Hello,

We want to add a round robot vacuum cleaner that also mops, and maps rooms with a laser turret. It is for households with hard floors, rugs, pets and door sills, whose owners want floors cleaned while they are out. We plan 500,000 a year.

The rigid body must pass between chair legs 400 mm apart and under furniture with 110 mm of clearance. If it meets something lower, it must notice before it wedges itself. It has to cross 20 mm sills, travel at 0.25 m/s or more, and never drive off a stair. Dry, it may weigh 4 kg, since people carry it between floors.

We need room for 400 ml of dust and 250 ml of water. The fan should give 2,000 Pa. The electrical rating is 14.4 V and 58 W, and we want 150 minutes of cleaning on a charge. A parked robot must not wet the floor. Owners must be able to empty the dust, fill the water, remove the mop and clear hair from the brush without tools.

It must use our existing dock, which supplies 20 V at 1.2 A through two contacts that press up from below, 90 mm apart across the robot. It will be sold under IEC 60335-2-2, so please treat the surroundings of the battery accordingly.

Factory cost should stay under 120 euros, packed. We have presses, moulding machines, a toolroom, machining, die casting, painting, plating and board assembly. Around us are the usual suppliers of forgings, springs, rubber, sintered parts, extrusions, motors and cells.

Please tell us plainly where a target can't be held.

Regards,
Product management

## Design

**What has to share the floor of a 350 mm circle**

The chair legs allow 400 mm and the furniture 110 mm. I take a body 350 wide and 96.5 high over the turret, with the main top at 81. The roller, two wheels, battery, bin, fan and tank must all fit inside that circle.

The roller goes between the wheels, on the line of their axles. Ahead of the tyres it could be wider, but its 72 mm bay would then run from x = 35 to 107. That leaves 57 mm to the front wall at 164, and the battery (38) and caster (46) need 84. Between the wheels I get a tube 164.5 long.

To keep that length, the wheel motors can't lie on the axle line. A motor with its encoder is about 38 long, and one inboard of each wheel would cut the roller to about 90 mm. So each motor lies ahead of its tyre, and a flat gearbox outboard of the wheel brings the drive back to the axle.

Dust goes up a sloping throat into a bin behind the roller, then through the filter to the fan. The bin lifts out under a lid. Its section is about 2,570 mm² over 198 mm, or 509 ml; less the filter and finger wells, about 459 ml remain.

The tank takes the rear, above the mop, with a low shelf running under the fan. The full-height part gives 5,900 mm² × 35.4 mm and the shelf 8,100 mm² × 12.4 mm, 309 ml together. Runner grooves, filler and finger hollow leave about 280 ml.

**Water behind the axle**

280 g of water lies about 133 mm behind the axle. The battery can't move forward to balance it, because only 6 mm separates its pocket from the caster's well, and walls take most of that. I add a steel bar, 20 × 146 × 15, 120 mm ahead of the axle. It weighs 342 g, and 342 × 120 slightly exceeds 280 × 133. About 3 N stays on the caster. Cast zinc would serve too, but sawn flat bar needs no die. A tenth of the robot is thus dead mass, which the 4 kg limit allows.

**Sills**

At the nose the bumper's foot stands at 22, above a 20 mm sill met head-on, and a ramp runs on inward from it; toward the flanks the foot is lower. Once the belly, at 10, rests on the sill, the wheels must reach down 10 mm. Fixed axles would hang in the air. I hang each gearbox on a pivot 74 ahead of the axle and let it swing 23 degrees, which drops the wheel 30 mm. A tension spring presses it down, with an estimated 8 N at the top and 4 N at the bottom, still to be tested. A switch reports the last two degrees, so lifting the robot stops it.

Full, the robot weighs about 37 N, or 17 N a wheel. At a 20 mm edge a 35 mm wheel has a lever of √(35² − 15²) = 31.6 mm, which asks 0.54 N m. Four spur stages give (32/12)³ × 40/12 = 63:1. The driver's current limit allows 0.7 N m, and the rated torque is 0.2. At 83 rpm the robot does 0.3 m/s.

At 0.7 N m the last mesh carries 0.7/0.014 = 50 N. On a 3.2 mm face of module 0.7, with a form factor of about 3, that is 67 N/mm², about acetal's yield. The last cluster and the axle gear are therefore glass-filled nylon, which stands about 110 when moist, and the faster clusters acetal. The teeth's life is to be tested. The axle's hexagon, 6.8 across, sees about 12 N/mm² in torsion. Two 688 bearings 7.5 apart carry the axle. The gear hangs beyond them, so at the current limit its 53 N along the line of action loads the nearer one with 53 × 23.9/7.5 = 170 N, against a static rating of roughly 600 N for that size.

**Roller, brush and air**

A 12 W motor drives the roller through 7.1:1 at 1,350 rpm. Its rated 0.06 N m takes 8.5 W, and the driver limits it to 0.13. The roller frame floats on two pivots, from 2.5 degrees down to 5 up, to follow rugs. Its guard unclips by two finger catches; the roller then comes out, and its end cap pulls off for hair. A bought gearmotor turns a five-armed side brush. A grip ring like the caster's holds its hub on the shaft, so that it pulls off by hand, where a screw would need a tool.

The fan is a bought 32 W blower rated at 2,000 Pa. Foam seals its duct, and a rubber flap shuts the bin when it stops.

**Water only when moving**

A wick would go on feeding a parked mop. A three-roller peristaltic pump pinches its tube when stopped, and the tank's valve shuts as the tank is drawn out. Two outlets with 0.4 mm restrictors share the water. Tank and mop plate slide out separately, so the owner can vacuum rugs without the mop.

**Seeing and touching**

The laser head turns at 300 rpm on one thin bearing, driven by a belt at about 6:1. For cost I take a triangulation module. The cap over it slides back 1.5 mm onto a switch when low furniture catches it. The bumper trips after 1.3 mm of its 4 mm travel. Two cliff sensors sit beside the caster and one ahead of each tyre. With these alone the robot could back off a stair, so two more look down 34 behind the axle, outboard of the tyres.

**Made half a million times**

At this volume nearly every shaped piece is moulded: ABS for covers and ducts, clear where contents should show, and glass-filled nylon for gearboxes. The chassis and battery door are V-0 ABS because they enclose the cells. Walls are mostly about 2 mm with draft; grilles, windows and hinge holes take slides.

The cost aim also decides the drives. Moulded gears replace cut metal ones, except for one small brass pinion that the wheel and roller motors share. One acetal cluster serves five places. Thread-forming screws go straight into plastic, without inserts. Contacts and the bumper's leaf springs are stamped, the other springs coiled, and foam seals die-cut.

**Wiring, assembly, service**

One board lies over the battery with sockets along its edges. Each wheel has one six-core cable with slack for its drop. The leads to the rear run outside the wheel housings, through forks that keep them off the arms.

Modules are built aside. The chassis receives sensors, caster and weight, then the wheel modules and the roller's frame from below, held by two screwed plates. Ducts, fan, pump, board and laser follow from above, then bin, shell and bumper. Battery, underside, tank, roller and mop come last. With the side brush off, six screws free the battery door, and the wheel plates stay on.

**Check against the brief**

- Chair legs and furniture: met, 350 wide, 353.4 long with the bumper out, 96.5 high. The soft brush arms sweep outside this.
- Mass: met, 3.5 kg dry.
- Low furniture: the cap and its switch are there; to be tested.
- Sills: head-on, height and torque suffice, but friction alone would have to reach 31.6/15 = 2.1, so the tyre lugs must bite on a steep edge, or be made deeper; to be tested. The mop plate's front edge hangs 6 mm below the belly, and catches on a narrow sill once the wheels are down beyond it: missed with the mop on, until that edge gets a ramp. The controller must turn the robot square to a sill, as the foot is too low at the flanks.
- Speed: met, 0.3 m/s going forward; reverse is limited to 0.2.
- Stairs: to be tested before release, going forward and in reverse, since a robot falling downstairs can hit someone. The braking distance in reverse is worked out below.
- Dust and water: met, about 459 and 280 ml.
- Suction: met at the fan by its rating; at the floor, to be tested.
- 14.4 V: met. 58 W: to be tested. The ratings of fan (32), roller (12), wheels (8), side brush (2) and the 5 V loads (about 5) add up to 59 W, and IEC 60335-1 lets a motor-operated appliance of this size draw 20% over its rating, here 58 × 1.2 = 70 W.
- 150 minutes: missed at full power. The pack holds 14.4 × 5.2 = 75 Wh, which is 77 minutes at 58 W. 150 minutes needs a mean draw of 30 W. Would you accept that, with the fan well below 2,000 Pa for most of the run? All other loads are rated at 27 W together, so their draw in ordinary work must be measured first, to see what is left for the fan. Full power throughout takes 145 Wh, nearly twice the cells, and they don't fit.
- Dry floor when parked: the pump stops the flow, but a damp cloth still lies under the robot. A thin waterproof mat to park on must therefore come in the box, at some cost, and no robot may be sold without it. It isn't in the model yet. It is to be 400 wide, which leaves (400 − 350)/2 = 25 on each side, and reaches under the dock too, or it would lift the pads off the contacts. Missed as drawn, and even with the mat missed with the mop on wherever else the robot stops. That needs a lift for the mop plate; or is the mat enough for you? Drips are to be tested.
- Without tools: met for the bin, tank, mop and roller, and for the side brush, which pulls off its grip ring. The ring's hold is to be tested.
- Dock: the pads match, 90 apart, but with a full tank only about 3 N holds them down on the sprung contacts, which must push with less in all. Please tell us their force; to be tested. At 1 A, charging takes over five hours.
- IEC 60335-2-2: V-0 ABS encloses the cells; its glow-wire test, and the fault tests of pack and charger, are to be done.
- Cost: not costed, so the 120 euros aren't shown; parts, packing and mat must be priced before release. Moulded gears, shared pinions and clusters, and plain screws serve it.

With a full tank the centre of mass is only about 10 mm ahead of the axle. I estimate that the robot rears at roughly 2 m/s², so the controller starts it, and brakes it in reverse, at 1.5 m/s² at most. From 0.3 m/s that would take 0.3²/(2 × 1.5) = 0.030 m, nearly all of the 0.034 m between the rear sensors and the axle. The controller therefore limits reverse to 0.2 m/s, which takes 0.2²/(2 × 1.5) = 0.013 m and leaves 0.021 m, or 0.1 s, for the sensors' delay. Going forward, it has 0.020 m from the front sensors to the caster's contact, which asks at least 0.3²/(2 × 0.020) = 2.3 m/s²; grip and delay must still be worked out. The bin has no catch and relies on its foam's friction.

design.py (build123d, millimetres) builds the pieces and their assembly, and ends with product, the parts list, where each made piece names the folder of its shop programs. Its other words: bodies: what moves as one, the first standing still; joins: how the copies of a body hold; joints: a tree, each at 0 in the pose drawn; stops: copies that meet at the end of a range; couples: gears, screws, belts and cables; followers: pushed along until they touch; rolls: how it runs on the floor; springs: their two ends; cables: drawn only; order: each copy with the way it comes from, and how far; show: about six seconds of the product at work; along: threaded on before the wire is fixed; bends: pressed aside as the other moves; limbs: a latch, tab or flap that bends as part of its piece; yearly: how many are made in a year; spec: the ratings, loads, sizes and flows of such a product; drives: what moves each axis. Part 1 of 5:

FILE: design.py
"""Round robot vacuum with a laser turret, a water tank and a slide-in mop plate. x is forward, y left."""

import math

from build123d import *


def pair(x, y):
    return [(x, y), (x, -y)]


def polar(r, angle, centre=(0, 0)):
    return (centre[0] + r * math.cos(math.radians(angle)), centre[1] + r * math.sin(math.radians(angle)))


def bearing_of(a, b):
    """The direction from a to b, in degrees."""
    return math.degrees(math.atan2(b[1] - a[1], b[0] - a[0]))


def between(a, ra, b, rb, side):
    """The point ra from a and rb from b, to the left (1) or right (-1) of the way from a to b."""
    d = math.dist(a, b)
    return polar(ra, bearing_of(a, b) + side * math.degrees(math.acos((ra * ra + d * d - rb * rb) / (2 * ra * d))), a)


# General
SIDES = (1, -1)
WALL, SKIN, DRAFT, PLAY = 2, 2.4, 0.6, 0.25
SCREW_HOLE, SCREW_PILOT, SCREW_BOSS, SCREW_WELL = 3.2, 2.3, 6.6, 6.8  # ST2.9 thread-forming screws
SMALL_HOLE, SMALL_PILOT, SMALL_BOSS = 2.5, 1.75, 5  # ST2.2 thread-forming screws
LUG, PILOT_DEPTH, SHUT_OFF, LEAST_SHUT_OFF = 1.5, 8, 4, 3  # edges at which the halves of a mould shut on each other lean by these angles
CORNER, THIN_CORNER, RIB_CORNER, CHASSIS_CORNER = 1, 0.9, 0.5, 1.2  # inside corners have half the wall as their radius
LOCATOR_D, LOCATOR_HOLE, LOCATOR_OFF = 1.8, 2, 5  # a peg beside its one screw keeps a sensor or a leaf from turning

# Outside
BODY_R, LEAN, SKIRT_Z, RIM_Z, TOP_Z, HEIGHT = 175, 0.7, 16, 80, 81, 96.5
RIM_R, BEVEL_R, LIP_R, DECK_R, DECK_Z, DECK_TOP = 172.6, 163, 159, 156.5, 74, 76
COVER_R, COVER_FLAT_R, COVER_EDGE_Z, COVER_EDGE = 163.5, 132, 77.2, 1.2
COVER_UNDER = TOP_Z - SKIN
SEAM_X, SEAM, SHELL_END = 31, 1.2, -17.5
TURRET = (SEAM_X, 0)
RING_R, RING_HOLE_R, RING_Z = 51.5, 45, 78.6
CAP_R, CAP_TOP_R, CAP_FOOT_R, CAP_FOOT_Z, CAP_WINDOW, CAP_POST = 40.7, 38, 43.2, 79.3, (81.2, 87.4), 5.6
CAP_POSTS = (-125, 0, 125, 235)
BUTTON_X, BUTTON_L, BUTTON_W, BUTTON_Z, BUTTON_BEVEL, KEY_TRAVEL = 126, 40, 18, 79.8, 3, 0.3
KEYS, BUTTON_FLANGE, BUTTON_PLAY = pair(BUTTON_X, 12), (76.5, 77.7), 0.3
GROOVES, GROOVE_Z, GROOVE_PITCH, GROOVE_W, GROOVE_DEPTH = 12, 22.5, 4.3, 1.8, 1
GRILLE_NOSE, GRILLE_R, GRILLE_END, GROOVE_END, LONG_GROOVES = 109.5, 26.5, 123.2, 173, 3
FLANK_OPEN, VENT_BAYS = 119, ((126.5, 137), (138.2, 148.4), (149.6, 159.8))
FINGER_HALF, FINGER_X, FINGER_Z = 16, -165, 62

# Bumper
BUMPER_X, BUMPER_SPAN, BUMPER_TRAVEL, BUMPER_FLOAT = 2, 92.5, 4, 1.5
BAND_X, BAND_TOP, BAND_PROUD, BAND_CORNER = 46, 29.5, 1.4, 14
RAMP_AXIS, RAMP_ANGLE, NOSE_Z, CHIN_Z = (-20, 0), 30, 22, 17.4  # the underside of the nose rides up a 20 mm sill
WINDOW_L, WINDOW_W, WINDOW_Z, WINDOW_T, WINDOW_BEVEL = 56, 8, 50, 2, 1.2
WINDOW_ANGLES = (-64.5, 0)
STRIP_R, STRIP_Z, STRIP_SCREW_R, STRIP_ANGLES = (166, 172.2), (12.8, 14.8), 169.2, (-80, -42, -10, 10, 42, 80)
STRIP_LIP_R, STRIP_LIPS, STRIP_SEAT_Z, STRIP_BOSS_Z = 160.5, ((45, 56), (82, 90)), 20.3, (22, 30.5)
STRIP_GATE_X = STRIP_R[1] - 0.5
STRIP_SCREWS = [polar(STRIP_SCREW_R, a) for a in STRIP_ANGLES]
GUIDE_PEGS, GUIDE_D = pair(8, 156.9), 4
FORK_X, FLAG_Y, FLAG_Z, FLAG_T, FLAG_W, BUMP_TRIP = 140, 42, 65.7, 1.8, 14, 1.3
FLAG_X = FORK_X + BUMP_TRIP - BUMPER_X
LEAF_ANGLE, LEAF_SCREW_R, LEAF_T, LEAF_W, LEAF_R = 30, 152, 0.4, 8, 1.6
LEAF_RUNS, LEAF_BENDS, LEAF_TAIL = (14, 37.5, 4), (68, 40), 8

# Chassis
BELLY_Z, FLOOR_Z, FLOOR_TOP, BOSS_TOP = 10, 15, 18, 23.5
FRONT_R, REAR_R, FRONT_WALL_Z, CHASSIS_WALL = 164, 171.8, 56, 3
RIB, RIB_Z = 1.6, 44
TOWERS, TOWER_D, TOWER_Z = pair(140, 62) + pair(50, 76) + pair(-50, 143) + pair(-143, 72), 11.6, 62
BATTERY_X, BATTERY, BATTERY_ROOF = 85.5, (38, 135, 38), 51
CONNECTOR, CONNECTOR_SIZE, CONNECTOR_Z, CONNECTOR_LUGS, CONNECTOR_ROOM = (78.5, 51.5), (8, 16), (47, 57.5), pair(-6.5, 12), 0.6
BOARD_Z, BOARD_T, BOARD_R, BOARD_X, BOARD_HALF = 60, 1.6, 158, 78, 92
BOARD_TOP = BOARD_Z + BOARD_T
BOARD_POSTS, BOARD_BOSSES = pair(86, 81), pair(138, 19)
BOARD_SCREWS = BOARD_POSTS + BOARD_BOSSES + [(92, 0)]
FORKS = pair(FORK_X, FLAG_Y)
REAR_SOCKETS = {"left wheel": 68, "battery": 51.5, "roller": 39, "left cliff": 30.5, "dock": 12, "laser": 2, "receiver": -11, "right cliff": -30.5, "turret": -54,
                "right wheel": -68}
SIDE_SOCKETS = {"pump": (96, 1), "speaker": (105, 1), "left side": (119, 1), "fan": (98, -1), "brush": (109, -1), "right side": (119, -1)}
SOCKETS = {**{name: ((BOARD_X + 1, y), 180) for name, y in REAR_SOCKETS.items()},  # the middle of each mouth, and the way it faces
           **{name: ((x, side * (BOARD_HALF - 1)), side * 90) for name, (x, side) in SIDE_SOCKETS.items()}}
BOTTOM_R, BOTTOM_FLAT_R, BOTTOM_X, BOTTOM_SCREWS = 157, 149, 34.5, pair(44, 36) + pair(114, 70) + BOARD_POSTS
PLATE_X, PLATE_Y, PLATE_SCREWS, PLATE_EAR = 80.2, 50, [(55.5, 66.5), (75, 94)], (52, 152.6)
WEIGHT_X, WEIGHT, WEIGHT_Z = 120, (20, 146, 15), 38  # balances the full tank, and leaves 3 N on the caster
WEIGHT_SCREWS = pair(WEIGHT_X, 45)
SUNK_Z = 13
PADS, PAD_W, PAD_T, PAD_R, PAD_Z, PAD_FLANGE, PAD_SCREW = pair(124, 45), 18, 0.4, 0.5, 9.5, 6.5, 12.6
PAD_SCREWS, PAD_LEADS = [(x, y + way * PAD_SCREW) for x, y in PADS for way in SIDES], pair(131.5, 57.6)
CLIFFS, CLIFF, CLIFF_LUG = [(149, 38, 104), (149, -38, -104), (86.4, 127, -90), (86.4, -127, 90), (-34, 151.5, 180), (-34, -151.5, 180)], (16, 7, 14), 12  # beside the caster, ahead of each tyre, and behind it
WALL_SENSOR, WALL_SENSOR_Z, DOCK_SENSOR, DOCK_SENSOR_Z = (79, -133.5), 41.5, (154.5, 0), 45
BIN_SENSOR, BIN_SENSOR_Z, CAP_SWITCH, CAP_SWITCH_Z = (-84.5, 90), 34, (-4, -47.5), 66.5
SPEAKER_ANGLE, SPEAKER_R, SPEAKER_LUG, SPEAKER_LUG_TURN = 115, 165, (-4, 18), -65
PUMP, PUMP_Z, PUMP_LUG, PUMP_PORT = (-65, 114), 37, 17, 6
PORT_Y, PORT_Z, PORT_LUG, PROBE_L, TUBE_Z, RESTRICTOR = 114, 23, (-90, 121.5), 8.5, 21, 0.4
CABLE_FORK_X, LANE_Y = -10, 151.5
CLIFF_SCREWS = [polar(CLIFF_LUG, turn, (x, y)) for x, y, turn in CLIFFS]
LEAF_SCREWS = pair(*polar(LEAF_SCREW_R, LEAF_ANGLE))
PUMP_SCREWS = [(PUMP[0] + way * PUMP_LUG, PUMP[1]) for way in SIDES]
SPEAKER_SCREW = polar(SPEAKER_LUG[1], SPEAKER_ANGLE + 90, polar(SPEAKER_R + SPEAKER_LUG[0], SPEAKER_ANGLE))

# Lid hinges and front cover
HINGE_X, HINGE_Y, HINGE_Z, HINGE_W, HINGE_PIN, HINGE_NECK, LID_OPEN = 41, 114, 75.5, 26, 4, (11.5, 15), 95
HINGE_HALF, HINGE_STUB, HINGE_SPOKE, HINGE_FOOT, HINGE_PLAY = HINGE_W / 2, 4, 3.6, 27.5, 0.5
COVER_SCREWS, COVER_SEAT_Z, LID_RESTS = pair(36, 88) + pair(51.5, 122.5) + pair(110, 100) + [(149, 0)], 70.5, pair(-118, 42)

# Gears: module 0.7, 20 degrees, as (teeth, profile shift). Teeth, pins and bores are greased for life with a synthetic grease for plastics
MODULE, BACKLASH, FACE, GEAR_STEP, GEAR_Z, GEAR_PIN = 0.7, 0.07, 3.2, 3.6, 2.5, 2
PINION, SPUR, FINAL, IDLER = (12, 0.3), (32, -0.3), (40, -0.3), (28, 0)
MOTOR_D, MOTOR_SHAFT, MOTOR_HOLES, MOTOR_NOSE, WHEEL_MOTOR_L, ROLLER_MOTOR_L = 27.7, 2.3, 16, 10, 32.6, 38  # 365 and 385 frames
PINION_FACE, PINION_BORE, PINION_LEAD_IN = 3.5, MOTOR_SHAFT - 0.02, 0.3
HEX, SHAFT_D, SHAFT_BEARING = 6.8, 8, (8, 16, 5)  # bearing 688


def centres(a, b):
    return MODULE * ((a[0] + b[0]) / 2 + a[1] + b[1])


def tip_radius(gear):
    return MODULE * (gear[0] / 2 + 1 + gear[1])


# Wheel modules, measured from the axle and outward from the gear case's floor
WHEEL_R, TYRE_W, TYRE_GAP, HUB_R, LUGS, LUG_DEPTH = 35, 20, 1.5, 29, 22, 2.2
ARM_Y, ARM_DEPTH, ARM_DROP = 128.5, 17, 23
ARM_PIVOT, ARM_MOTOR, ARM_HORN, PIVOT_D, PIVOT_L, PIVOT_TUBE = (74, -13), (54, 10), (64, 32), 4, 40, (-24.5, 5.5)
ARM_THIRD = polar(centres(PINION, FINAL), -5)
ARM_SECOND = polar(centres(PINION, SPUR), 50, ARM_THIRD)
ARM_FIRST = between(ARM_SECOND, centres(PINION, SPUR), ARM_MOTOR, centres(PINION, SPUR), -1)
ARM_PINS = [ARM_FIRST, ARM_SECOND, ARM_THIRD]
SEAT_D, SEAT_STOCK = SHAFT_BEARING[1] - 0.03, 0.4  # moulded under size, then reamed
ARM_SCREWS, ARM_BEARINGS = [(-14.5, -12), (44, 20.5), (64.5, 11)], (-11.5, -4)
PIVOT_X, PIVOT_Z, PIVOT_Y = ARM_PIVOT[0], WHEEL_R + ARM_PIVOT[1], ARM_Y + sum(PIVOT_TUBE) / 2
SPRING_Y, SPRING_Z, SPRING_POST, WHEEL_SPRING, PEG_D = 138, WHEEL_R + ARM_HORN[1], -18, (7, 0.8), 4
SPRING_L = ARM_HORN[0] - SPRING_POST + PEG_D  # inside the hooks, which bear on the far sides of the pegs
HOOD_Y, HOOD_Z, HOOD_FRONT, ARM_ROOF, ARM_BAY_Y, MOTOR_BAY_Y, BAY_WALL_Z = 104.5, 71.5, 20.8, 52.7, 150.3, 87, 57
DROP_SWITCH, DROP_SWITCH_Z, ARM_BAY_X, ARM_STOP_X = (27.5, 130.8), 65.6, 69.8, 56
PLUNGER_TIP, PLUNGER_Z, PLUNGER_TRAVEL, BRACKET_Z, ARM_PIN_L, AXLE_END = 17, -3.4, 3.8, 60.8, 18, ARM_BEARINGS[0] - 5.8

# Caster
CASTER, CASTER_R, CASTER_TRAIL, CASTER_WHEEL_R, CASTER_W, CASTER_PIN = (136, 0), 23, 7, 11, 15, 3
CASTER_ROOF, CASTER_BOSS_Z, STEM_D, STEM_Z, STEM_GROOVE, CLIP_Z, CLIP_D, CLIP_WIRE = 35, 49, 5, (26.5, 52), 4, (49, 49.6), 5.6, 0.5

# Roller module
ROLLER_R, ROLLER_HALF, TUBE_D, TUBE_BORE, SLEEVE_D, BLADE_T, TWIST, WIRE_Y = 20, 82, 16, 11.6, 19, 1.4, 50, 30
ROLLER_BEARING, HOOD_R, FRAME_Y, FRAME_Z, FRAME_X = (6, 13, 5), 21.5, (-100, 85), 7, (-33, 25.5)  # bearing 686
FRAME_PIVOT, FRAME_ARM_Y, FRAME_FLOAT, FRAME_SCREWS = (48, 19), 56, (-2.5, 5), [(25.3, 12.5), (-29.5, 12.5)]
BAY_X, BAY_HALF, BAY_ROOF, BAY_OPEN_Y = 33, 102, 48.8, 44
ROLLER_MOTOR, GEARBOX_DEPTH, GEARBOX_Z = (14, 35), 10.3, 2.9
IDLER_Z, GEARBOX_PIN_Z, GEARBOX_PIN_L = GEARBOX_Z + GEAR_STEP + 0.4, 0.7, 12
GEARBOX_IDLER = polar(centres(IDLER, SPUR), 50)
GEARBOX_CLUSTER = between(GEARBOX_IDLER, centres(PINION, IDLER), ROLLER_MOTOR, centres(PINION, SPUR), 1)
GEARBOX_SCREWS = [(-10.3, 14.3), (24, 24.5), (17, 45.5)]
GUARD_X, GUARD_NOSE_Z, GUARD_RIM_Z, GUARD_MOUTH, WIRE_D, WIRE_X, WIRE_Z = (-35.9, 32.9), 10.6, 9.5, 17.5, 1.2, (-21, 19.5), 6
CATCH_Y, CATCH_ARM, CATCH_FINGER, BARB, TAB_Y, TAB_LIP = (38, 44), (24, 57), (-26.8, 36), 0.8, (26, 40), 1.2
SQUEEGEE_X, SQUEEGEE_T, SQUEEGEE_HALF, WIRE_R = -24, 1.5, 78, 2
GUARD_Z, END_CAP_Y, END_CAP_T, TUBE_END, SOCKET_FLOOR = FRAME_Z - WALL, -83, 2.8, ROLLER_HALF + 0.5, 74.5

# Air path: planes that lean forward 30 degrees, at these distances from the roller's axis
SLOPE, MOUTH_D, SLOPE_D, BIN_D, THROAT = 30, 24, (31, 33), 34.2, (84, 22)
WELL_X, WELL_HALF, WELL_Z = (-77, -18.3), 102.2, 73.5
MOUTH, BIN_MOUTH, MOUTH_HALF = (-10, 5.5), (-9, 9), THROAT[0] / 2 - 2.5  # the openings of roller frame and bin, along the slope and across
BELLOWS_D, BELLOWS_FOLD, LIP_W = (23.5, 26.5, 29.5), 2.6, 6
BIN_GATE, BIN_HOOK_X, BIN_HOOK_W, BIN_BARB_W, BIN_LEDGE_Z, BIN_LEDGE_Y, BIN_TAB, BIN_HOOK_OPEN = (-58, 0), -59, 7, 5, 60, 102.7, (107.6, 53.5), 5
BIN_HINGE, BIN_KNUCKLE_R, BIN_LUGS, BIN_PIN, BIN_HEEL, BIN_LID_OPEN = (-16.2, 76.1), 2.2, (66, 69, 79, 82), 2, (4.9, 1.6), 100
BIN_PIN_HOLE, BIN_PIN_RIDGES = 2.05, 2.15  # grooved pin ISO 8745: its shank slips in the lugs and only its ridges bite
FLAP, FLAP_T, FLAP_ROOT, FLAP_OPEN = (-11.5, 19.5, 42), 0.8, 15, 60  # its lower and upper edge along the slope, and half its width
BIN_X, BIN_HALF, BIN_Z, BIN_WALL, FILTER_HALF, FILTER_Z = (-76, -19.2), 101, (FLOOR_TOP, 75), 1.8, 66, 31
DUCT_X, DUCT_HALF, DUCT_DECK, DUCT_TOP, SEAL_T, SEAL_W = -78.8, 64, 41.5, 69, 3, 2.5
DUCT_FOOT, DUCT_SEAL_T = 1, 1.5
FAN, FAN_R, FAN_Z, FAN_INLET, FAN_SEAL_W, FAN_SEAL_T, FAN_TURN = (-118, 0), 35, 45, 27, 6, 2.3, -65
FAN_SCREWS, DUCT_SCREWS = [polar(39.5, a, FAN) for a in (100, -70)], pair(-101, 57)
EXHAUST_TOP, EXHAUST_FOOT, EXHAUST_WALL, EXHAUST_SCREWS, EXHAUST_FOAM_T = 72, 42, 1.7, [(-126, -98), (-108, -119)], 12

# Laser unit, measured from the turret's axis
LASER_Z, LASER_POST_Z, LASER_POST_D, LASER_MOTOR, LASER_POSTS = 59, 71.5, 8, (18, -43), pair(-30, 39) + pair(42, 23)
CAP_TRAVEL, SPIGOT_D, SPIGOT_Z, CAP_SPRING, CAP_SPRING_L, CAP_SPRING_Z = 1.5, 5.6, LASER_POST_Z + WALL + 0.2, (4, 0.3), 6.5, 69.3
CAP_SPRINGS = [(x + LASER_POST_D / 2, y) for x, y in LASER_POSTS[:2]]
LASER_BEARING, LASER_BEARING_Z, DRUM_R, DISC_Z, HOOD_TOP, BEAM_Z = (25, 37, 7), 62, 31, 70, 92.5, 84.3  # bearing 6805
PULLEY_R, BELT, BELT_Z, INDEX_R, INDEX_TEETH = 4.6, 1.4, 67.3, 25, 15
EYES, RANGER_SCREWS = [(-12, 7), (12, 9)], pair(-11, 24.5)

# Side brush
BRUSH, BRUSH_R, BRUSH_KNEE, BRUSH_ARMS, BRUSH_TURN, BRUSH_SWEEP = (101, -112.5), 68, 42, 5, -62, 9
BRUSH_HUB_R, BRUSH_HUB_Z, BRUSH_MOTOR, BRUSH_HEX = 14, (5, 12.3), (119, -89), 6
BRUSH_CORE_R, BRUSH_CLIP_Z = 11.5, (6.8, 7.4)
BRUSH_SCREWS = [(87.5, -99.5), (104, -81)]

# Water tank
TANK_X, TANK_Z, TANK_WALL, TANK_CORNER, TANK_ROOF, TANK_TIP = -100, (15, 54), 1.8, 4, 54.5, 141.5
SHELF_Z, STEP_Z, FAN_BAY, FAN_BAY_R = 31, 31.5, (-55, 0), 102
STEP_TOP = STEP_Z + WALL
FILLER, FILLER_TURN, FILLER_SIZE, FILLER_DEPTH = (-120, -101), -52, (38, 17), 13
DISH, DISH_SIZE, DISH_DEPTH, PULL_TAB = (-34, -2), (22, 14), 6, (-33, 9)  # from the filler's middle, along it
TANK_VENT, TANK_VENT_D, NECK_SLOT, NECK_DEPTHS = (FILLER[0], -FILLER[1]), 1.6, 3, (3.6, 8)
RUNNER_Y, RUNNER_W, RUNNER_TOP, RUNNER_END = 52, 8, 18.8, -158
GRIP_X, GRIP_HALF, GRIP_DEPTH = -149, 24, 2.5
LATCH_HALF, LATCH_Z, LATCH_SEAT, LATCH_POST, LATCH_POST_Z, LATCH_TRAVEL, LATCH_HOOK_X = 16, (36, 50), 33, (-168, 0), 45, 3, -162.6
LATCH_FRONT, LATCH_BITE, PICKUP, PICKUP_GAP, VALVE_HOLE = -158.3, 2.4, (12, 14), 1.2, 7
LATCH_RAMP, CATCH_BEVEL = 28, 1.6  # the hook and its catch share the lead-in
LATCH_SPRING, LATCH_SPRING_L = (8.8, 0.7), LATCH_POST_Z - 1.6 - LATCH_SEAT

# Mop plate, measured when it is home
MOP_OUT, MOP_R, MOP_FRONT, MOP_Z, MOP_RIM_Z, MOP_SLOPE_R, MOP_SLOPE_FROM = 80, 174, -57, (4, 6), 14, 152, 139
MOP_NOTCH, PRONG_X, PRONG_Y, MOP_RIBS, MOP_ARCS, MOP_STEP = (-159, 11, 26), (-66, -50), (144, 156), (-92, -45, 0, 45, 92), (115, 140), (159, 7.5)
HEM_X, HEM_Z, HEM_HALF, HEM_LIPS, HOOK_TAPES, HOOK_TAPE = (-62.6, -61.2, -58.8), (7.8, 8.8), 110, range(-100, 101, 40), pair(-128, 50), (12, 40, 0.8)
OUTLETS, MOP_HOLES, MOP_BUTTONS, MOP_BUTTON_D = pair(-91, 36), pair(-94, 80), pair(-98, 61), 9
BOX_X, BOX_Y, BOX_Z, BOX_WALL = (-104, -79), (117, 138), 12.3, 1.5
SLIDER_Z, SLIDER_TRAVEL, SLIDER_SPRING_Y, HOOK_Y, HOOK_X, HOOK_L = (8.4, 12), 3, 129, 128, -71, 8.5
BOX_MID, SLIDER_SPRING, SLIDER_SPRING_L = sum(BOX_X) / 2, (3.5, 0.4), SLIDER_SPRING_Y - BOX_Y[0] - BOX_WALL
CAP_PEGS = [(way * 5, BOX_Y[0] + BOX_WALL / 2) for way in SIDES]
TRAY_X, TRAY_END, TRAY_GATE, RAIL_LEAD_Y, TRAY_SCREWS = -44, -120, (-72, 0), 106, pair(-52, 128) + pair(-83, RUNNER_Y)


# Sketches


def rect(x0, x1, y0, y1, r=0):
    with BuildSketch() as s:
        with Locations(((x0 + x1) / 2, (y0 + y1) / 2)):
            if r:
                RectangleRounded(abs(x1 - x0), abs(y1 - y0), r)
            else:
                Rectangle(abs(x1 - x0), abs(y1 - y0))
    return s.sketch


def discs(points, d):
    with BuildSketch() as s:
        with Locations(*points):
            Circle(d / 2)
    return s.sketch


def disc(r, centre=(0, 0)):
    return discs([centre], 2 * r)


def ring(r0, r1, centre=(0, 0)):
    return disc(r1, centre) - disc(r0, centre)


def slot(length, width, centre=(0, 0), turn=0):
    with BuildSketch() as s:
        with Locations(centre):
            SlotOverall(length, width, rotation=turn)
    return s.sketch


def hexagon(across):
    with BuildSketch() as s:
        RegularPolygon(across / 2, 6, major_radius=False)
    return s.sketch


def outline(*points):
    """A polygon; a third number rounds that corner."""
    with BuildSketch() as s:
        with BuildLine():
            Polyline(*[p[:2] for p in points], close=True)
        make_face()
        for p in (p for p in points if len(p) > 2):
            fillet(s.vertices().sort_by_distance((p[0], p[1], 0))[0], p[2])
    return s.sketch


def sector(r0, r1, a0, a1):
    with BuildSketch() as s:
        with BuildLine():
            for r in (r0, r1):
                CenterArc((0, 0), r, a0, a1 - a0)
            for a in (a0, a1):
                Line(polar(r0, a), polar(r1, a))
        make_face()
    return s.sketch


def wrap(circles, grow=0):
    """The outline of a belt round circles (centre, radius), which are listed anticlockwise."""
    following = circles[1:] + circles[:1]
    ways = [bearing_of(a, b) - math.degrees(math.acos((ra - rb) / math.dist(a, b))) for (a, ra), (b, rb) in zip(circles, following)]
    with BuildSketch() as s:
        with BuildLine():
            for k, ((a, ra), (b, rb)) in enumerate(zip(circles, following)):
                CenterArc(a, ra + grow, ways[k - 1], (ways[k] - ways[k - 1]) % 360)
                Line(polar(ra + grow, ways[k], a), polar(rb + grow, ways[k], b))
        make_face()
    return s.sketch


def both(sketch):
    """A sketch on the left, and its mirror image on the right."""
    with BuildSketch() as s:
        add(sketch)
        mirror(about=Plane.XZ)
    return s.sketch


def spread(sketch, count, start=0):
    with BuildSketch() as s:
        with PolarLocations(0, count, start):
            add(sketch)
    return s.sketch


def grown(sketch, by):
    with BuildSketch() as s:
        add(sketch)
        offset(amount=by, kind=Kind.INTERSECTION)
    return s.sketch


def teeth(gear):
    """An involute spur gear with a tooth on +x."""
    count, shift = gear
    pitch, pressure = MODULE * count / 2, math.radians(20)
    base, tip, root = pitch * math.cos(pressure), tip_radius(gear), pitch - MODULE * (1.25 - shift)
    involute = lambda a: math.tan(a) - a
    thick = MODULE * (math.pi / 2 + 2 * shift * math.tan(pressure)) - BACKLASH
    half = lambda r: math.degrees(thick / (2 * pitch) + involute(pressure) - involute(math.acos(min(base / r, 1))))
    low = max(base, root)
    with BuildSketch() as tooth:
        with BuildLine():
            for side in SIDES:
                ThreePointArc(*[polar(r, side * half(r)) for r in (low, (2 * low + tip) / 3, tip)])
            Line(polar(tip, -half(tip)), polar(tip, half(tip)))
            Polyline(polar(low, -half(low)), (0, 0), polar(low, half(low)))
        make_face()
    return spread(tooth.sketch & ring(root - MODULE, tip + MODULE), count) + Rot(0, 0, half(tip)) * disc(root)


# Features


def drafted(sketch, z0, z1, angle=DRAFT):
    """The sketch, lying at z0, drawn to z1 and narrowing on its way by the draft angle."""
    way, solids = (0, 0, math.copysign(1, z1 - z0)), []
    for face in (Pos(0, 0, z0) * sketch).faces():
        with BuildPart() as p:
            extrude(face, amount=abs(z1 - z0), dir=way)
            if angle:
                draft([f for f in p.faces() if abs(f.normal_at().Z) < 0.01], Plane((0, 0, z0), z_dir=way), angle)
        solids += p.solids()
    return Part(solids)


def corners(solid, inside=True):
    """The sharp inside edges of a solid, or its sharp outside ones."""
    flanks = {}
    for face in solid.faces():
        for edge in face.edges():
            normal = face.normal_at(edge @ 0.5)
            flanks.setdefault(edge, []).append((normal, normal.cross(edge % 0.5)))
    bend = lambda first, second: first[1].dot(second[0]) * (1 if inside else -1)
    return ShapeList(edge for edge, faces in flanks.items() if len(faces) == 2 and bend(*faces) > 0.1)


def level(edges, *heights):
    """Those of the edges that lie flat at one of these heights."""
    return edges.filter_by(lambda e: any(all(abs((e @ t).Z - z) < 0.001 for t in (0, 0.5, 1)) for z in heights))


def domed(solid, r, mouth):
    """A core with its outside edges rounded, but for those of its mouth at this height."""
    with BuildPart() as p:
        add(solid)
        edges = corners(p.part, inside=False)
        fillet(edges - level(edges, mouth), r)
    return p.part


def crosswise(profile, y0, y1, angle=0):
    """A side view (x, z) drawn from y0 to y1; its ends lean in toward the top by the draft angle."""
    with BuildPart() as p:
        extrude(Plane.XZ.offset(-y0) * profile, amount=y1 - y0, dir=(0, 1, 0))
        if angle:
            draft(p.faces().filter_by(Axis.Y), Plane.XY.offset(p.part.bounding_box().min.Z), angle)
    return p.part


def turned(profile, a0=0, a1=360, centre=(0, 0)):
    """A section (r, z) revolved about an upright axis."""
    with BuildPart() as p:
        revolve(Pos(*centre) * Rot(0, 0, a0) * (Plane.XZ * profile), Axis((*centre, 0), (0, 0, 1)), a1 - a0)
    return p.part


def pad(sketch, z0, z1, angle=DRAFT):
    add(drafted(sketch, z0, z1, angle))


def pocket(sketch, z0, z1, angle=DRAFT):
    add(drafted(sketch, z0, z1, angle), mode=Mode.SUBTRACT)


def holes(points, d, z0, z1):
    pocket(discs(points, d), z0, z1, 0)


def cut(*solids):
    add(list(solids), mode=Mode.SUBTRACT)


def radial(angle, r, z):
    """A plane that faces outward at this angle round the body."""
    return Plane((*polar(r, angle), z), x_dir=(*polar(1, angle + 90), 0), z_dir=(*polar(1, angle), 0))


def slope_x(d, z):
    return ((z - ROLLER_R) * math.sin(math.radians(SLOPE)) - d) / math.cos(math.radians(SLOPE))


def slope_z(d, x):
    return ROLLER_R + (d + x * math.cos(math.radians(SLOPE))) / math.sin(math.radians(SLOPE))


def skirt_r(z):
    return BODY_R - LEAN * (z - SKIRT_Z) / (RIM_Z - SKIRT_Z)


def ramp(x, z):
    """All that lies under a cone which passes the nose at this point, and falls toward the flanks."""
    slope = math.tan(math.radians(RAMP_ANGLE))
    foot = x - RAMP_AXIS[0] - z / slope
    return turned(outline((foot, 0), (foot + 80, 0), (foot + 80, 80 * slope)), -90, 90, RAMP_AXIS)


def lengthwise(profile, x0, x1):
    """A view from the front (y, z) drawn from x0 to x1."""
    return radial(0, 0, 0) * drafted(profile, x0, x1, 0)


def about(centre, points):
    return [(centre[0] + x, centre[1] + y) for x, y in points]


# Shell, covers and bumper


def rim_section(inner):
    """Side wall, rim and bevel, running in to this radius."""
    under = RIM_Z - SKIN - 0.2
    return outline((inner, DECK_Z), (BEVEL_R + 0.8, DECK_Z), (skirt_r(under) - SKIN, under, SKIN / 2), (BODY_R - SKIN, SKIRT_Z), (BODY_R, SKIRT_Z),
                   (skirt_r(RIM_Z), RIM_Z, 1.2), (RIM_R, RIM_Z), (BEVEL_R, DECK_TOP), (inner, DECK_TOP))


def tank_opening(half=BODY_R):
    side = outline((-200, 0), (TANK_X + 1, 0), (TANK_X + 0.4, TANK_ROOF, TANK_CORNER + 0.4), (-200, TANK_ROOF))
    return crosswise(side, -half, half)


def finger_opening():
    rear = outline((-FINGER_HALF - 0.4, TANK_ROOF - 3), (FINGER_HALF + 0.4, TANK_ROOF - 3), (FINGER_HALF, FINGER_Z, 4), (-FINGER_HALF, FINGER_Z, 4))
    return radial(180, BODY_R - 6, 0) * drafted(rear, 0, 31, 0)


def grille():
    """Grooves round the rear wall, open on both flanks and along the air outlet on the right."""
    tools, x_at, y_at = [], lambda a: polar(BODY_R - GROOVE_DEPTH, a)[0], lambda a: polar(BODY_R - GROOVE_DEPTH, a)[1]
    for k in range(GROOVES):
        z, off = GROOVE_Z + k * GROOVE_PITCH, (k - (GROOVES - 1) / 2) * GROOVE_PITCH
        start = GRILLE_NOSE + math.degrees((GRILLE_R - math.sqrt(GRILLE_R**2 - off**2)) / BODY_R)
        long, groove = k >= GROOVES - LONG_GROOVES, ring(skirt_r(z) - GROOVE_DEPTH, BODY_R + 1)
        groove &= rect(-200 if long else x_at(GRILLE_END), x_at(start), y_at(GROOVE_END), 200)
        plan = both(groove + rect(x_at(FLANK_OPEN), x_at(start), 140, 200))
        for a0, a1 in VENT_BAYS if long else ():
            plan += rect(-200, TANK_X, -y_at(a0), -y_at(a1))
        tools.append(drafted(plan, z - GROOVE_W / 2, z + GROOVE_W / 2, 0))
    return tools


def bin_hooks(width, y0, y1):
    """A rectangle at each end of the bin, where its lid hooks on."""
    return both(rect(BIN_HOOK_X - width / 2, BIN_HOOK_X + width / 2, y0, y1))


def bin_notches():
    """Room for the bin's hooks and for its hinges."""
    return bin_hooks(2 * BIN_HOOK_W + 2, BIN_HALF, BIN_TAB[0] + 0.8) + bin_hinges(1)


def bin_hinges(play):
    return both(rect(BIN_X[1], BIN_HINGE[0] + BIN_HEEL[0] + play, BIN_LUGS[0] - play, BIN_LUGS[-1] + play))


def make_upper_shell():
    with BuildPart() as p:
        add(turned(rim_section(0)))
        pocket(rect(SHELL_END, 200, -200, 200) - (disc(DECK_R) & rect(-200, DECK_R - 0.5, -200, 200)), RIM_Z + 1, SKIRT_Z - 1)
        cut(tank_opening(), finger_opening())
        cut(*grille())
        pad(discs(TOWERS, SCREW_BOSS + 0.4), DECK_Z, TOWER_Z)
        holes(TOWERS, SCREW_PILOT, TOWER_Z, DECK_Z + 0.4)
        pad(discs(COVER_SCREWS, 10), DECK_Z, COVER_SEAT_Z - WALL)  # seats of the front cover
        pocket(discs(COVER_SCREWS, SMALL_BOSS + 1), DECK_TOP, COVER_SEAT_Z)
        holes(COVER_SCREWS, SMALL_HOLE, COVER_SEAT_Z, COVER_SEAT_Z - WALL)
        pad(both(rect(HINGE_X - 4, HINGE_X + 4, HINGE_Y - HINGE_HALF - HINGE_STUB - 2.5, HINGE_Y + HINGE_HALF + HINGE_STUB + 2.5)), DECK_Z, DECK_Z - WALL)  # hinge saddles
        pocket(both(rect(HINGE_X - HINGE_PIN / 2 - 0.15, HINGE_X + HINGE_PIN / 2 + 0.15, HINGE_Y - HINGE_HALF - HINGE_STUB - 0.7, HINGE_Y + HINGE_HALF + HINGE_STUB + 0.7)), DECK_TOP, HINGE_Z - HINGE_PIN / 2 - 0.1, 0)
        pocket(both(rect(HINGE_X - HINGE_FOOT + 1, HINGE_X + 4.8, HINGE_Y - HINGE_HALF - HINGE_PLAY, HINGE_Y + HINGE_HALF + HINGE_PLAY)), DECK_Z - WALL, DECK_TOP)
        pad(discs(LID_RESTS, 3.5), DECK_TOP, COVER_UNDER, 2)
        well = lambda grow: rect(WELL_X[0] - 0.7 - grow, WELL_X[1] + 0.7 + grow, -WELL_HALF - 0.6 - grow, WELL_HALF + 0.6 + grow, 2 + grow)
        pocket(disc(CAP_FOOT_R + CAP_TRAVEL + 0.5, TURRET) + well(0) + bin_notches() + discs(KEYS, 4.2), DECK_Z, DECK_TOP, 0)
        pocket(well(1), DECK_TOP, DECK_TOP - 1.4, 40)  # leads the bin in
        holes(about(TURRET, LASER_POSTS), LASER_POST_D + 0.6, DECK_Z, DECK_TOP)
    return p.part


def top_disc():
    """Both covers as one: flat, dropping to the edge, and bevelled round the turret."""
    with BuildSketch() as section:
        with BuildLine():
            for flat, edge in ((TOP_Z, COVER_EDGE_Z + COVER_EDGE), (COVER_UNDER, COVER_EDGE_Z)):
                Line((0, flat), (COVER_FLAT_R, flat))
                TangentArc((COVER_FLAT_R, flat), (COVER_R, edge), tangent=(1, 0))
            Line((COVER_R, COVER_EDGE_Z), (COVER_R, COVER_EDGE_Z + COVER_EDGE))
            Line((0, COVER_UNDER), (0, TOP_Z))
        make_face()
    with BuildPart() as p:
        add(turned(section.sketch, 180, 540))
        add(turned(outline((0, COVER_EDGE_Z), (RING_HOLE_R + 3, COVER_EDGE_Z), (RING_R + 0.5, COVER_UNDER), (0, COVER_UNDER)), centre=TURRET))
        cut(turned(outline((0, DECK_TOP), (RING_HOLE_R, DECK_TOP), (RING_HOLE_R, RING_Z), (RING_R, TOP_Z), (0, TOP_Z)), centre=TURRET))
    return p.part


def make_lid():
    with BuildPart() as p:
        add(top_disc())
        split(bisect_by=Plane.YZ.offset(SEAM_X - SEAM / 2), keep=Keep.BOTTOM)
        seat = rect(SEAM_X - 19, SEAM_X - 7, HINGE_Y - HINGE_HALF - 1.5, HINGE_Y + HINGE_HALF + 1.5) - rect(HINGE_X - HINGE_FOOT - 0.1, SEAM_X, HINGE_Y - HINGE_HALF - 0.1, HINGE_Y + HINGE_HALF + 0.1)
        pad(both(seat), COVER_UNDER, COVER_EDGE_Z, 0)  # locates the hinges
    return p.part


def button_outline(grow=0):
    return slot(BUTTON_L + 2 * grow, BUTTON_W + 2 * grow, (BUTTON_X, 0), 90)


def make_front_cover():
    with BuildPart() as p:
        add(top_disc())
        split(bisect_by=Plane.YZ.offset(SEAM_X + SEAM / 2), keep=Keep.TOP)
        pad(button_outline(BUTTON_BEVEL), COVER_UNDER + 0.2, COVER_UNDER - 0.6, 0)
        pocket(button_outline(PLAY), DECK_TOP, TOP_Z, 0)
        pocket(button_outline(BUTTON_BEVEL + PLAY), TOP_Z, BUTTON_Z - 0.4, math.degrees(math.atan2(BUTTON_BEVEL + 0.2, TOP_Z - BUTTON_Z + 0.4)))
        pad(discs(COVER_SCREWS, SMALL_BOSS), COVER_UNDER + 0.3, COVER_SEAT_Z)
        holes(COVER_SCREWS, SMALL_PILOT, COVER_SEAT_Z, COVER_UNDER)
        for y in (HINGE_Y - HINGE_HALF - 1.5, HINGE_Y + HINGE_HALF + 1.5):  # keep the hinge pins in their saddles
            pad(both(rect(HINGE_X - 8, HINGE_X + 20, y - 0.8, y + 0.8)), COVER_UNDER + 0.3, HINGE_Z + HINGE_PIN / 2 + 0.1, 0)
        stop = rect(SEAM_X + SEAM / 2, HINGE_X - 4.5, COVER_SCREWS[0][1] - 12, HINGE_Y + HINGE_HALF + 12)
        pad(both(stop), COVER_UNDER + 0.3, HINGE_Z + HINGE_SPOKE / 2, 0)  # the hinges' spokes lie flat on this when the lid is open
    return p.part


def make_lid_hinge():
    """A gooseneck round its pin, so that the lid lifts clear of the front cover."""
    under, spoke = COVER_UNDER - HINGE_Z, 180 + LID_OPEN
    neck = sector(*HINGE_NECK, 150, spoke) + Rot(0, 0, spoke) * rect(0, HINGE_NECK[1] - 0.2, -HINGE_SPOKE / 2, HINGE_SPOKE / 2) + disc(2.8)
    foot = outline((-HINGE_FOOT, under), (-HINGE_FOOT, under - WALL), (-HINGE_NECK[1] + 1, under - 4.5), (-HINGE_NECK[0] - 1, under))
    side = (neck & rect(-30, 30, -30, under)) + foot
    with BuildPart() as p:
        for way in SIDES:
            pad(side, 0, way * HINGE_HALF)
        Cylinder(HINGE_PIN / 2, HINGE_W + 2 * HINGE_STUB)
        chamfer([p.edges().sort_by(Axis.Z)[k] for k in (0, -1)], 0.3)
    return p.part


def make_button():
    with BuildPart() as p:
        pad(button_outline(2), *BUTTON_FLANGE, 0)  # floats between deck and cover, so that the stems always rest on the keys
        pad(button_outline(), BUTTON_FLANGE[1], BUTTON_Z, 1)
        fillet(p.edges().group_by(Axis.Z)[-1], 0.6)
        pocket(button_outline(-1.5), BUTTON_FLANGE[0], BUTTON_Z - 1.6, 1)
        pad(discs(KEYS, 3.2), BUTTON_Z - 1.6, BOARD_TOP + 5)
    return p.part


def cap_flange():
    lobes = [((x + CAP_TRAVEL / 2, y), 5.6) for x, y in LASER_POSTS]
    finger = (CAP_SWITCH[0] + PLUNGER_TIP + 1 - SEAM_X, CAP_SWITCH[1])
    return wrap([lobes[1], (finger, 4), (LASER_MOTOR, 12), lobes[3], lobes[2], lobes[0]]) + disc(CAP_FOOT_R + 1.5)


def make_turret_cap():
    """It slides on the laser unit's posts: low furniture pushes it back on to a switch."""
    low = LASER_POST_Z
    with BuildPart() as p:
        pad(cap_flange(), low, low + WALL, 0)
        add(turned(outline((0, low), (CAP_FOOT_R, low), (CAP_FOOT_R - 0.2, CAP_FOOT_Z, 0.8), (CAP_R + 0.2, CAP_FOOT_Z + 1.2), (CAP_R - 0.4, HEIGHT - 3, 3),
                           (CAP_TOP_R, HEIGHT), (0, HEIGHT))))
        fillet(level(corners(p.part), low + WALL), CORNER)
        cut(turned(outline((0, low), (CAP_FOOT_R - WALL, low), (CAP_FOOT_R - WALL - 0.2, CAP_FOOT_Z - 1.6, CORNER), (CAP_R - 1.8, CAP_FOOT_Z - 0.4), (CAP_R - 2.3, HEIGHT - WALL, 2),
                           (0, HEIGHT - WALL))))
        for a0, a1 in zip(CAP_POSTS, CAP_POSTS[1:]):
            with BuildPart(mode=Mode.SUBTRACT) as window:
                add(turned(rect(CAP_R - 5, CAP_R + 2, *CAP_WINDOW), a0 + CAP_POST / 2, a1 - CAP_POST / 2))
                fillet([e for e in window.edges().filter_by(GeomType.LINE) if abs(e.tangent_at(0).Z) < 0.1], 2.6)
        for x, y in LASER_POSTS:
            pocket(slot(SPIGOT_D + CAP_TRAVEL + 0.06, SPIGOT_D + 0.3, (x + CAP_TRAVEL / 2, y)), low, low + WALL, 0)
        x, y = CAP_SPRINGS[0]
        pad(both(rect(x + CAP_SPRING_L, x + CAP_SPRING_L + 3, y - 1.05, y + 1.05)), low, CAP_SPRING_Z - 1.9)  # the springs press on these
        x, y = CAP_SWITCH[0] + PLUNGER_TIP - SEAM_X, CAP_SWITCH[1]
        pad(rect(x, x + WALL, y - 2, y + 2), low, CAP_SWITCH_Z + PLUNGER_Z - 1.4)  # works the switch
    return p.part


def lane(at, width, inward=0):
    """A strip from a boss out through the bumper's wall, along x or y, whichever is nearer to the radius."""
    x, y = at
    if x > abs(y):
        return rect(x - inward, 200, y - width / 2, y + width / 2)
    return rect(x - width / 2, x + width / 2, y - math.copysign(inward, y), math.copysign(200, y))


def window_bevel():
    """The bevel round the wall sensor's slot."""
    half, wide = math.degrees((WINDOW_L - WINDOW_W) / 2 / BODY_R), WINDOW_W / 2 + 0.4
    r0, r1, wider = skirt_r(WINDOW_Z) - WINDOW_BEVEL, skirt_r(WINDOW_Z) + WINDOW_BEVEL, wide + 2.6 * WINDOW_BEVEL
    ends = [WINDOW_ANGLES[0] + way * half for way in (-1, 1)]
    with BuildPart() as p:
        add(turned(outline((r0, WINDOW_Z - wide), (r1, WINDOW_Z - wider), (r1, WINDOW_Z + wider), (r0, WINDOW_Z + wide)), *ends))
        for a, start in zip(ends, (90, -90)):
            add(radial(a, 0, WINDOW_Z) * turned(outline((0, r0), (wide, r0), (wider, r1), (0, r1)), start, start + 180))
    return p.part


def make_bumper():
    inside, low, high = BODY_R - SKIN, SKIRT_Z, BAND_TOP
    half = math.degrees(WINDOW_L / 2 / BODY_R)
    x0, x1 = (polar(BODY_R, WINDOW_ANGLES[0] + a)[0] for a in (-half, half))
    with BuildPart() as p:
        add(turned(rim_section(LIP_R), -BUMPER_SPAN, BUMPER_SPAN))
        band = turned(outline((inside + 0.6, low), (BODY_R + BAND_PROUD, low), (BODY_R + BAND_PROUD - 0.2, high - 1), (BODY_R - 0.5, high), (inside + 0.6, high)), -90, 90)
        add(band & crosswise(outline((BAND_X, low), (200, low), (200, high + 0.2), (BAND_X + 6, high + 0.2, BAND_CORNER - 2)), -200, 200))
        cut(ramp(BODY_R + BAND_PROUD, NOSE_Z))
        cut(radial(-90, 0, WINDOW_Z) * drafted(slot(x1 - x0 + 1, WINDOW_W + 1, ((x0 + x1) / 2, 0)), BODY_R, 135, 1))
        cut(window_bevel())
        cut(radial(0, 0, WINDOW_Z) * drafted(slot(WINDOW_L, WINDOW_W), BODY_R + 1, 165, 1))
        with BuildSketch(mode=Mode.PRIVATE) as ribs:
            add([lane(at, 1.4) for at in STRIP_SCREWS])
        pad((ribs.sketch & disc(inside + 0.7)) + discs(STRIP_SCREWS, SMALL_BOSS), *STRIP_BOSS_Z[::-1])
        holes(STRIP_SCREWS, SMALL_PILOT, *STRIP_BOSS_Z)
        with BuildSketch(mode=Mode.PRIVATE) as lands:
            add([lane(at, SMALL_BOSS + 0.4, 12) for at in STRIP_SCREWS])
        room = turned(outline((0, FLAG_Z), (inside, FLAG_Z), (inside, RIM_Z - 1.5), (BEVEL_R, DECK_Z + 1), (LIP_R + 0.5, DECK_Z + 1), (LIP_R + 0.5, DECK_Z - 0.6), (0, DECK_Z - 0.6)), -90, 90)
        add(drafted(lands.sketch, DECK_Z, RIM_Z, 0) & room)  # flat lands for the lifters
        add(drafted(both(rect(FLAG_X + 6, BODY_R, FLAG_Y - 1, FLAG_Y + 1)), RIM_Z, FLAG_Z) & room)
        pad(both(rect(FLAG_X, FLAG_X + 10, FLAG_Y - FLAG_W / 2, FLAG_Y + FLAG_W / 2)), FLAG_Z, FLAG_Z + FLAG_T, 0)  # level blades for the bump sensors
    return p.part


def make_sensor_window():
    half = WINDOW_W / 2 + 2.5
    low, high = (skirt_r(WINDOW_Z + dz) - SKIN for dz in (-half, half))
    span = math.degrees((WINDOW_L / 2 + 3) / BODY_R)
    with BuildPart() as p:
        add(turned(outline((low - WINDOW_T, -half), (low, -half), (high, half), (high - WINDOW_T, half)), -span, span))
    return p.part


def strip_wells(width):
    """A gap across the strip for each screw's head."""
    with BuildSketch() as s:
        add([Rot(0, 0, a) * rect(STRIP_R[0] - 0.4, STRIP_R[1] + 0.4, -width / 2, width / 2) for a in STRIP_ANGLES])
    return s.sketch


def make_bumper_strip():
    """Carries the bumper's ramp on inward. Its lips reach under the chassis, and its inner edge takes a hard knock."""
    (low, top), nose, (x, y) = STRIP_Z, BODY_R + BAND_PROUD, GUIDE_PEGS[0]
    plan = sector(*STRIP_R, -90, 90)
    with BuildPart() as p:
        pad(plan + both(rect(x - 6, x + 6, y - 3.5, STRIP_LIP_R + 2, 2)), low, top, 0)
        for span in STRIP_LIPS:
            pad(both(sector(STRIP_LIP_R, STRIP_R[0], *span)), low, top, 0)
        add(drafted(plan, low, STRIP_BOSS_Z[0], 0) & ramp(nose, NOSE_Z + 2.3))
        rib = sector(STRIP_R[1] - RIB - 0.1, STRIP_R[1] - 0.1, -89.9, 89.9) + (disc(STRIP_R[1] - 0.1) & rect(STRIP_GATE_X - 4, BODY_R, -20, 20))
        pad(rib, top, STRIP_BOSS_Z[0] - 0.1)  # stiffens it between the screws, and is wider behind the gate
        pad(strip_wells(SMALL_BOSS + 4) & sector(STRIP_R[0], STRIP_R[1], -90, 90), top - 1, STRIP_BOSS_Z[0])
        cut(ramp(nose, NOSE_Z))
        pocket(strip_wells(SMALL_BOSS), low, STRIP_SEAT_Z)
        holes(STRIP_SCREWS, SMALL_HOLE, STRIP_SEAT_Z, STRIP_BOSS_Z[0])
        pad(discs(GUIDE_PEGS, GUIDE_D), top, FLOOR_TOP + 1)
        pocket(rect(STRIP_GATE_X, BODY_R, -20, 20), low, STRIP_BOSS_Z[0], 0)  # this flat keeps the gate's mark off the bumper
    return p.part


def folded(runs, bends, t, r):
    """Side view of a strip that starts along +x with its underside on y = 0: straight runs, and bends between them (left positive)."""
    at, way = (0, t / 2), 0
    with BuildSketch() as s:
        for run, bend in zip(runs, (*bends, 0)):
            add(Pos(*at) * Rot(0, 0, way) * rect(0, run, -t / 2, t / 2))
            at = polar(run, way, at)
            if bend:
                hand = math.copysign(90, bend)
                centre = polar(r + t / 2, way + hand, at)
                add(Pos(*centre) * sector(r, r + t, *sorted((way - hand, way - hand + bend))))
                at, way = polar(r + t / 2, way - hand + bend, centre), way + bend
    return s.sketch

def make_bumper_spring():
    with BuildPart() as p:
        add(crosswise(folded(LEAF_RUNS, LEAF_BENDS, LEAF_T, LEAF_R), -LEAF_W / 2, LEAF_W / 2))
        holes([(LEAF_TAIL, 0)], SMALL_HOLE, 0, LEAF_T)
        holes([(LEAF_TAIL - LOCATOR_OFF, 0)], LOCATOR_HOLE, 0, LEAF_T)
    return p.part


# Water tank and mop plate


def tank_plan(inset=0):
    return disc(BODY_R - inset) & rect(-200, TANK_X - inset, -BODY_R, BODY_R) & rect(-200, 0, inset - TANK_TIP, TANK_TIP - inset)


def tank_form(inset):
    """The tank's outside, or the room in it: a full-height crescent behind a low shelf that passes under the fan."""
    base, top = TANK_Z[0] + TANK_WALL, TANK_Z[1] - inset
    with BuildPart() as p:
        pad(tank_plan(inset), base, top)
        add(crosswise(outline((-200, 0), (TANK_X - inset + 0.4, 0), (TANK_X - inset - 0.6, top, TANK_CORNER - inset), (-200, top)), -BODY_R, BODY_R), mode=Mode.INTERSECT)
        for plan, floor in ((disc(FAN_BAY_R + 0.3 + inset, FAN_BAY), SHELF_Z), (rect(-200, -140, -LATCH_HALF - 0.5 - inset, LATCH_HALF + 0.5 + inset), LATCH_SEAT)):
            cut(domed(drafted(plan, TANK_Z[1], floor - inset), THIN_CORNER + inset, TANK_Z[1]))
    return p.part


def filler(grow=0):
    return slot(FILLER_SIZE[0] + 2 * grow, FILLER_SIZE[1] + 2 * grow, FILLER, FILLER_TURN)


def by_filler(sketch):
    return Pos(*FILLER) * Rot(0, 0, FILLER_TURN) * sketch


def neck_slots(grow=0):
    """They let the air out from under the tank's roof as it fills."""
    half, reach, (seat, end) = NECK_SLOT / 2 + grow, FILLER_SIZE[1] / 2 + 3, NECK_DEPTHS
    return drafted(by_filler(rect(-half, half, -reach, reach)), TANK_Z[1] - end, TANK_Z[1] - seat, SHUT_OFF)


def finger_dish(grow=0):
    return by_filler(slot(DISH_SIZE[0] + 2 * grow, DISH_SIZE[1] + 2 * grow, DISH))


def pull_tab(grow=0):
    end, width = PULL_TAB
    return by_filler(rect(end - grow, -FILLER_SIZE[0] / 2 + 2, DISH[1] - width / 2 - grow, DISH[1] + width / 2 + grow, 2))


def runner_grooves(grow):
    return both(rect(RUNNER_END - 1 - grow, TANK_X + 5, RUNNER_Y - RUNNER_W / 2 - 0.3 - grow, RUNNER_Y + RUNNER_W / 2 + 0.3 + grow))


def tank_grip(grow=0):
    return disc(BODY_R - 5.6 + grow) & rect(-200, GRIP_X + grow, -GRIP_HALF - grow, GRIP_HALF + grow, 9 + grow)


def make_tank():
    base, top = TANK_Z[0] + TANK_WALL, TANK_Z[1]
    with BuildPart() as p:
        add(tank_form(0))
        cut(tank_form(TANK_WALL))
        fillet(corners(p.part).filter_by_position(Axis.Y, -TANK_TIP + 6, TANK_TIP - 6), THIN_CORNER)
        pad(filler(4) + pull_tab(2), top - 1, top - NECK_DEPTHS[0], 0)
        pad(filler(1.6), top - 1, top - NECK_DEPTHS[1])
        pad(finger_dish(TANK_WALL), top - 1, top - DISH_DEPTH - TANK_WALL)  # lets a fingertip under the plug's tab
        cut(domed(drafted(finger_dish(), top, top - DISH_DEPTH), THIN_CORNER, top))
        pocket(filler(2.5) + pull_tab(0.3), top, top - 1.8, 0)
        pocket(filler(), top, top - NECK_DEPTHS[1], 0.5)
        cut(neck_slots())
        holes([TANK_VENT], TANK_VENT_D, top, top - TANK_WALL)  # vents the half beyond the latch; it is the shut tank's only opening, so no water runs out
        pad(both(Rot(0, 0, 171) * rect(BODY_R - 9, BODY_R - 1, -0.8, 0.8)), top - 1, base + 6)
        pad(discs([(-118, y) for y in (-36, 0, 36)], 3.4), SHELF_Z - 1, base)  # stays between shelf and base
        pad(disc(2.25, LATCH_POST), LATCH_SEAT, LATCH_POST_Z, 0.5)
        holes([LATCH_POST], SMALL_PILOT, LATCH_POST_Z, LATCH_POST_Z - PILOT_DEPTH)
        pad(both(rect(LATCH_FRONT + 0.2, -150, LATCH_HALF - 3.5, LATCH_HALF + 1.2)) - disc(FAN_BAY_R + 0.4, FAN_BAY), LATCH_SEAT - 1, top - 2, 0.5)  # keep the latch upright
        pickup = rect(TANK_X - PICKUP[0], TANK_X, PORT_Y - PICKUP[1] / 2, PORT_Y + PICKUP[1] / 2)
        pickup -= rect(TANK_X - PICKUP[0] + TANK_WALL, TANK_X + 2, PORT_Y - PICKUP[1] / 2 + TANK_WALL, PORT_Y + PICKUP[1] / 2 - TANK_WALL, THIN_CORNER)
        add(drafted(pickup, top, base + PICKUP_GAP, 0.5) & tank_form(TANK_WALL / 2))  # the valve draws from the floor through this shaft, whose gap strains the water
        pocket(runner_grooves(TANK_WALL), TANK_Z[0], RUNNER_TOP + TANK_WALL)
        cut(Pos(TANK_X, PORT_Y, PORT_Z) * Rot(0, 90, 0) * drafted(disc(VALVE_HOLE / 2), -4, 1, 0))
    return p.part


def make_tank_base():
    low = TANK_Z[0]
    with BuildPart() as p:
        pad(tank_plan(), low, low + TANK_WALL, 0)
        pad((tank_plan(TANK_WALL + 0.15) - tank_plan(TANK_WALL + 1.35)) & rect(-200, 0, 6 - TANK_TIP, TANK_TIP - 6), low + TANK_WALL, low + TANK_WALL + 1, 0)  # locates the weld
        add(drafted(runner_grooves(TANK_WALL), low, RUNNER_TOP + TANK_WALL) & drafted(tank_plan(), low, SHELF_Z, 0))  # the tank rides on the tray's runners in these
        pocket(runner_grooves(0), low, RUNNER_TOP)
        pad(tank_grip(TANK_WALL), low, low + GRIP_DEPTH + TANK_WALL)  # a hollow for the finger that pinches against the latch
        pocket(tank_grip(), low, low + GRIP_DEPTH, 10)
    return p.part


def make_fill_plug():
    top = TANK_Z[1]
    with BuildPart() as p:
        pad(filler(2.2) + pull_tab(), top - 0.1, top - 1.8, 0)
        pad(filler(0.3), top - 1.8, top - FILLER_DEPTH, 0.5)
        fillet(p.edges().group_by(Axis.Z)[0], 3)
        pocket(filler(-2), top, top - FILLER_DEPTH + 2.5, 3)
    return p.part


def make_tank_valve():
    """A bought cross-slit valve, as the probe holds it open. Its lips shut when the tank is drawn out."""
    seat = VALVE_HOLE / 2 + 0.3
    with BuildPart() as p:
        add(turned(outline((1.25, -4.6), (2.4, -4.6), (4.1, -2.9), (4.1, -2), (seat, -2), (seat, 0), (5, 0), (5, 0.7), (2, 0.7), (1.25, -1))))
    return p.part


def make_tank_latch():
    low, high = LATCH_Z
    plan = disc(BODY_R - 0.3) & rect(-200, LATCH_FRONT, -LATCH_HALF, LATCH_HALF, 1)
    with BuildPart() as p:
        pad(plan, low, high)
        fillet(p.edges().group_by(Axis.Z)[-1], 0.6)
        chamfer(level(p.edges(), low).filter_by(Axis.X), 0.5)  # clears the rounded corners of its seat
        room = drafted(disc(BODY_R - 2) & rect(-200, -159.9, 1.6 - LATCH_HALF, LATCH_HALF - 1.6), low, high - 1.8)
        cut(domed(room, THIN_CORNER, low))
        pad(rect(-173.5, -159, -4.8, 4.8), high - 1, LATCH_POST_Z - 1.6)
        pad(disc(3.5, LATCH_POST), LATCH_POST_Z - 1.6, low + 1)  # slides on the tank's post, inside the spring
        pocket(disc(3.2, LATCH_POST), high, LATCH_POST_Z)
        pocket(rect(-163.2, -160, -3.2, 3.2), LATCH_POST_Z - 1.6, high - 1.8)
        holes([LATCH_POST], 4.7, LATCH_POST_Z, low)
        tip, land, nose = TANK_ROOF + LATCH_BITE, LATCH_HOOK_X + 0.6, LATCH_HOOK_X + 4.15
        lead_in = [(nose, tip - (nose - land) * math.tan(math.radians(LATCH_RAMP))), (land, tip)]
        hook = outline((LATCH_HOOK_X, high - 1), (LATCH_HOOK_X + 3.4, high - 1), (LATCH_HOOK_X + 4.2, high - 0.5), *lead_in, (LATCH_HOOK_X + 0.1, tip))
        add(crosswise(hook, -5, 5, 1))
    return p.part


def mop_notch(grow=0):
    x, inner, outer = MOP_NOTCH
    return outline((x + grow, -inner - grow, 5), (x + grow, inner + grow, 5), (-MOP_R, outer + 1.4 * grow), (-190, outer + 1.4 * grow), (-190, -outer - 1.4 * grow), (-MOP_R, -outer - 1.4 * grow))


def hem_lips(grow=0):
    with BuildSketch() as s:
        add([rect(HEM_X[1], HEM_X[2] + grow, y - 7 - grow, y + 7 + grow) for y in HEM_LIPS])
    return s.sketch
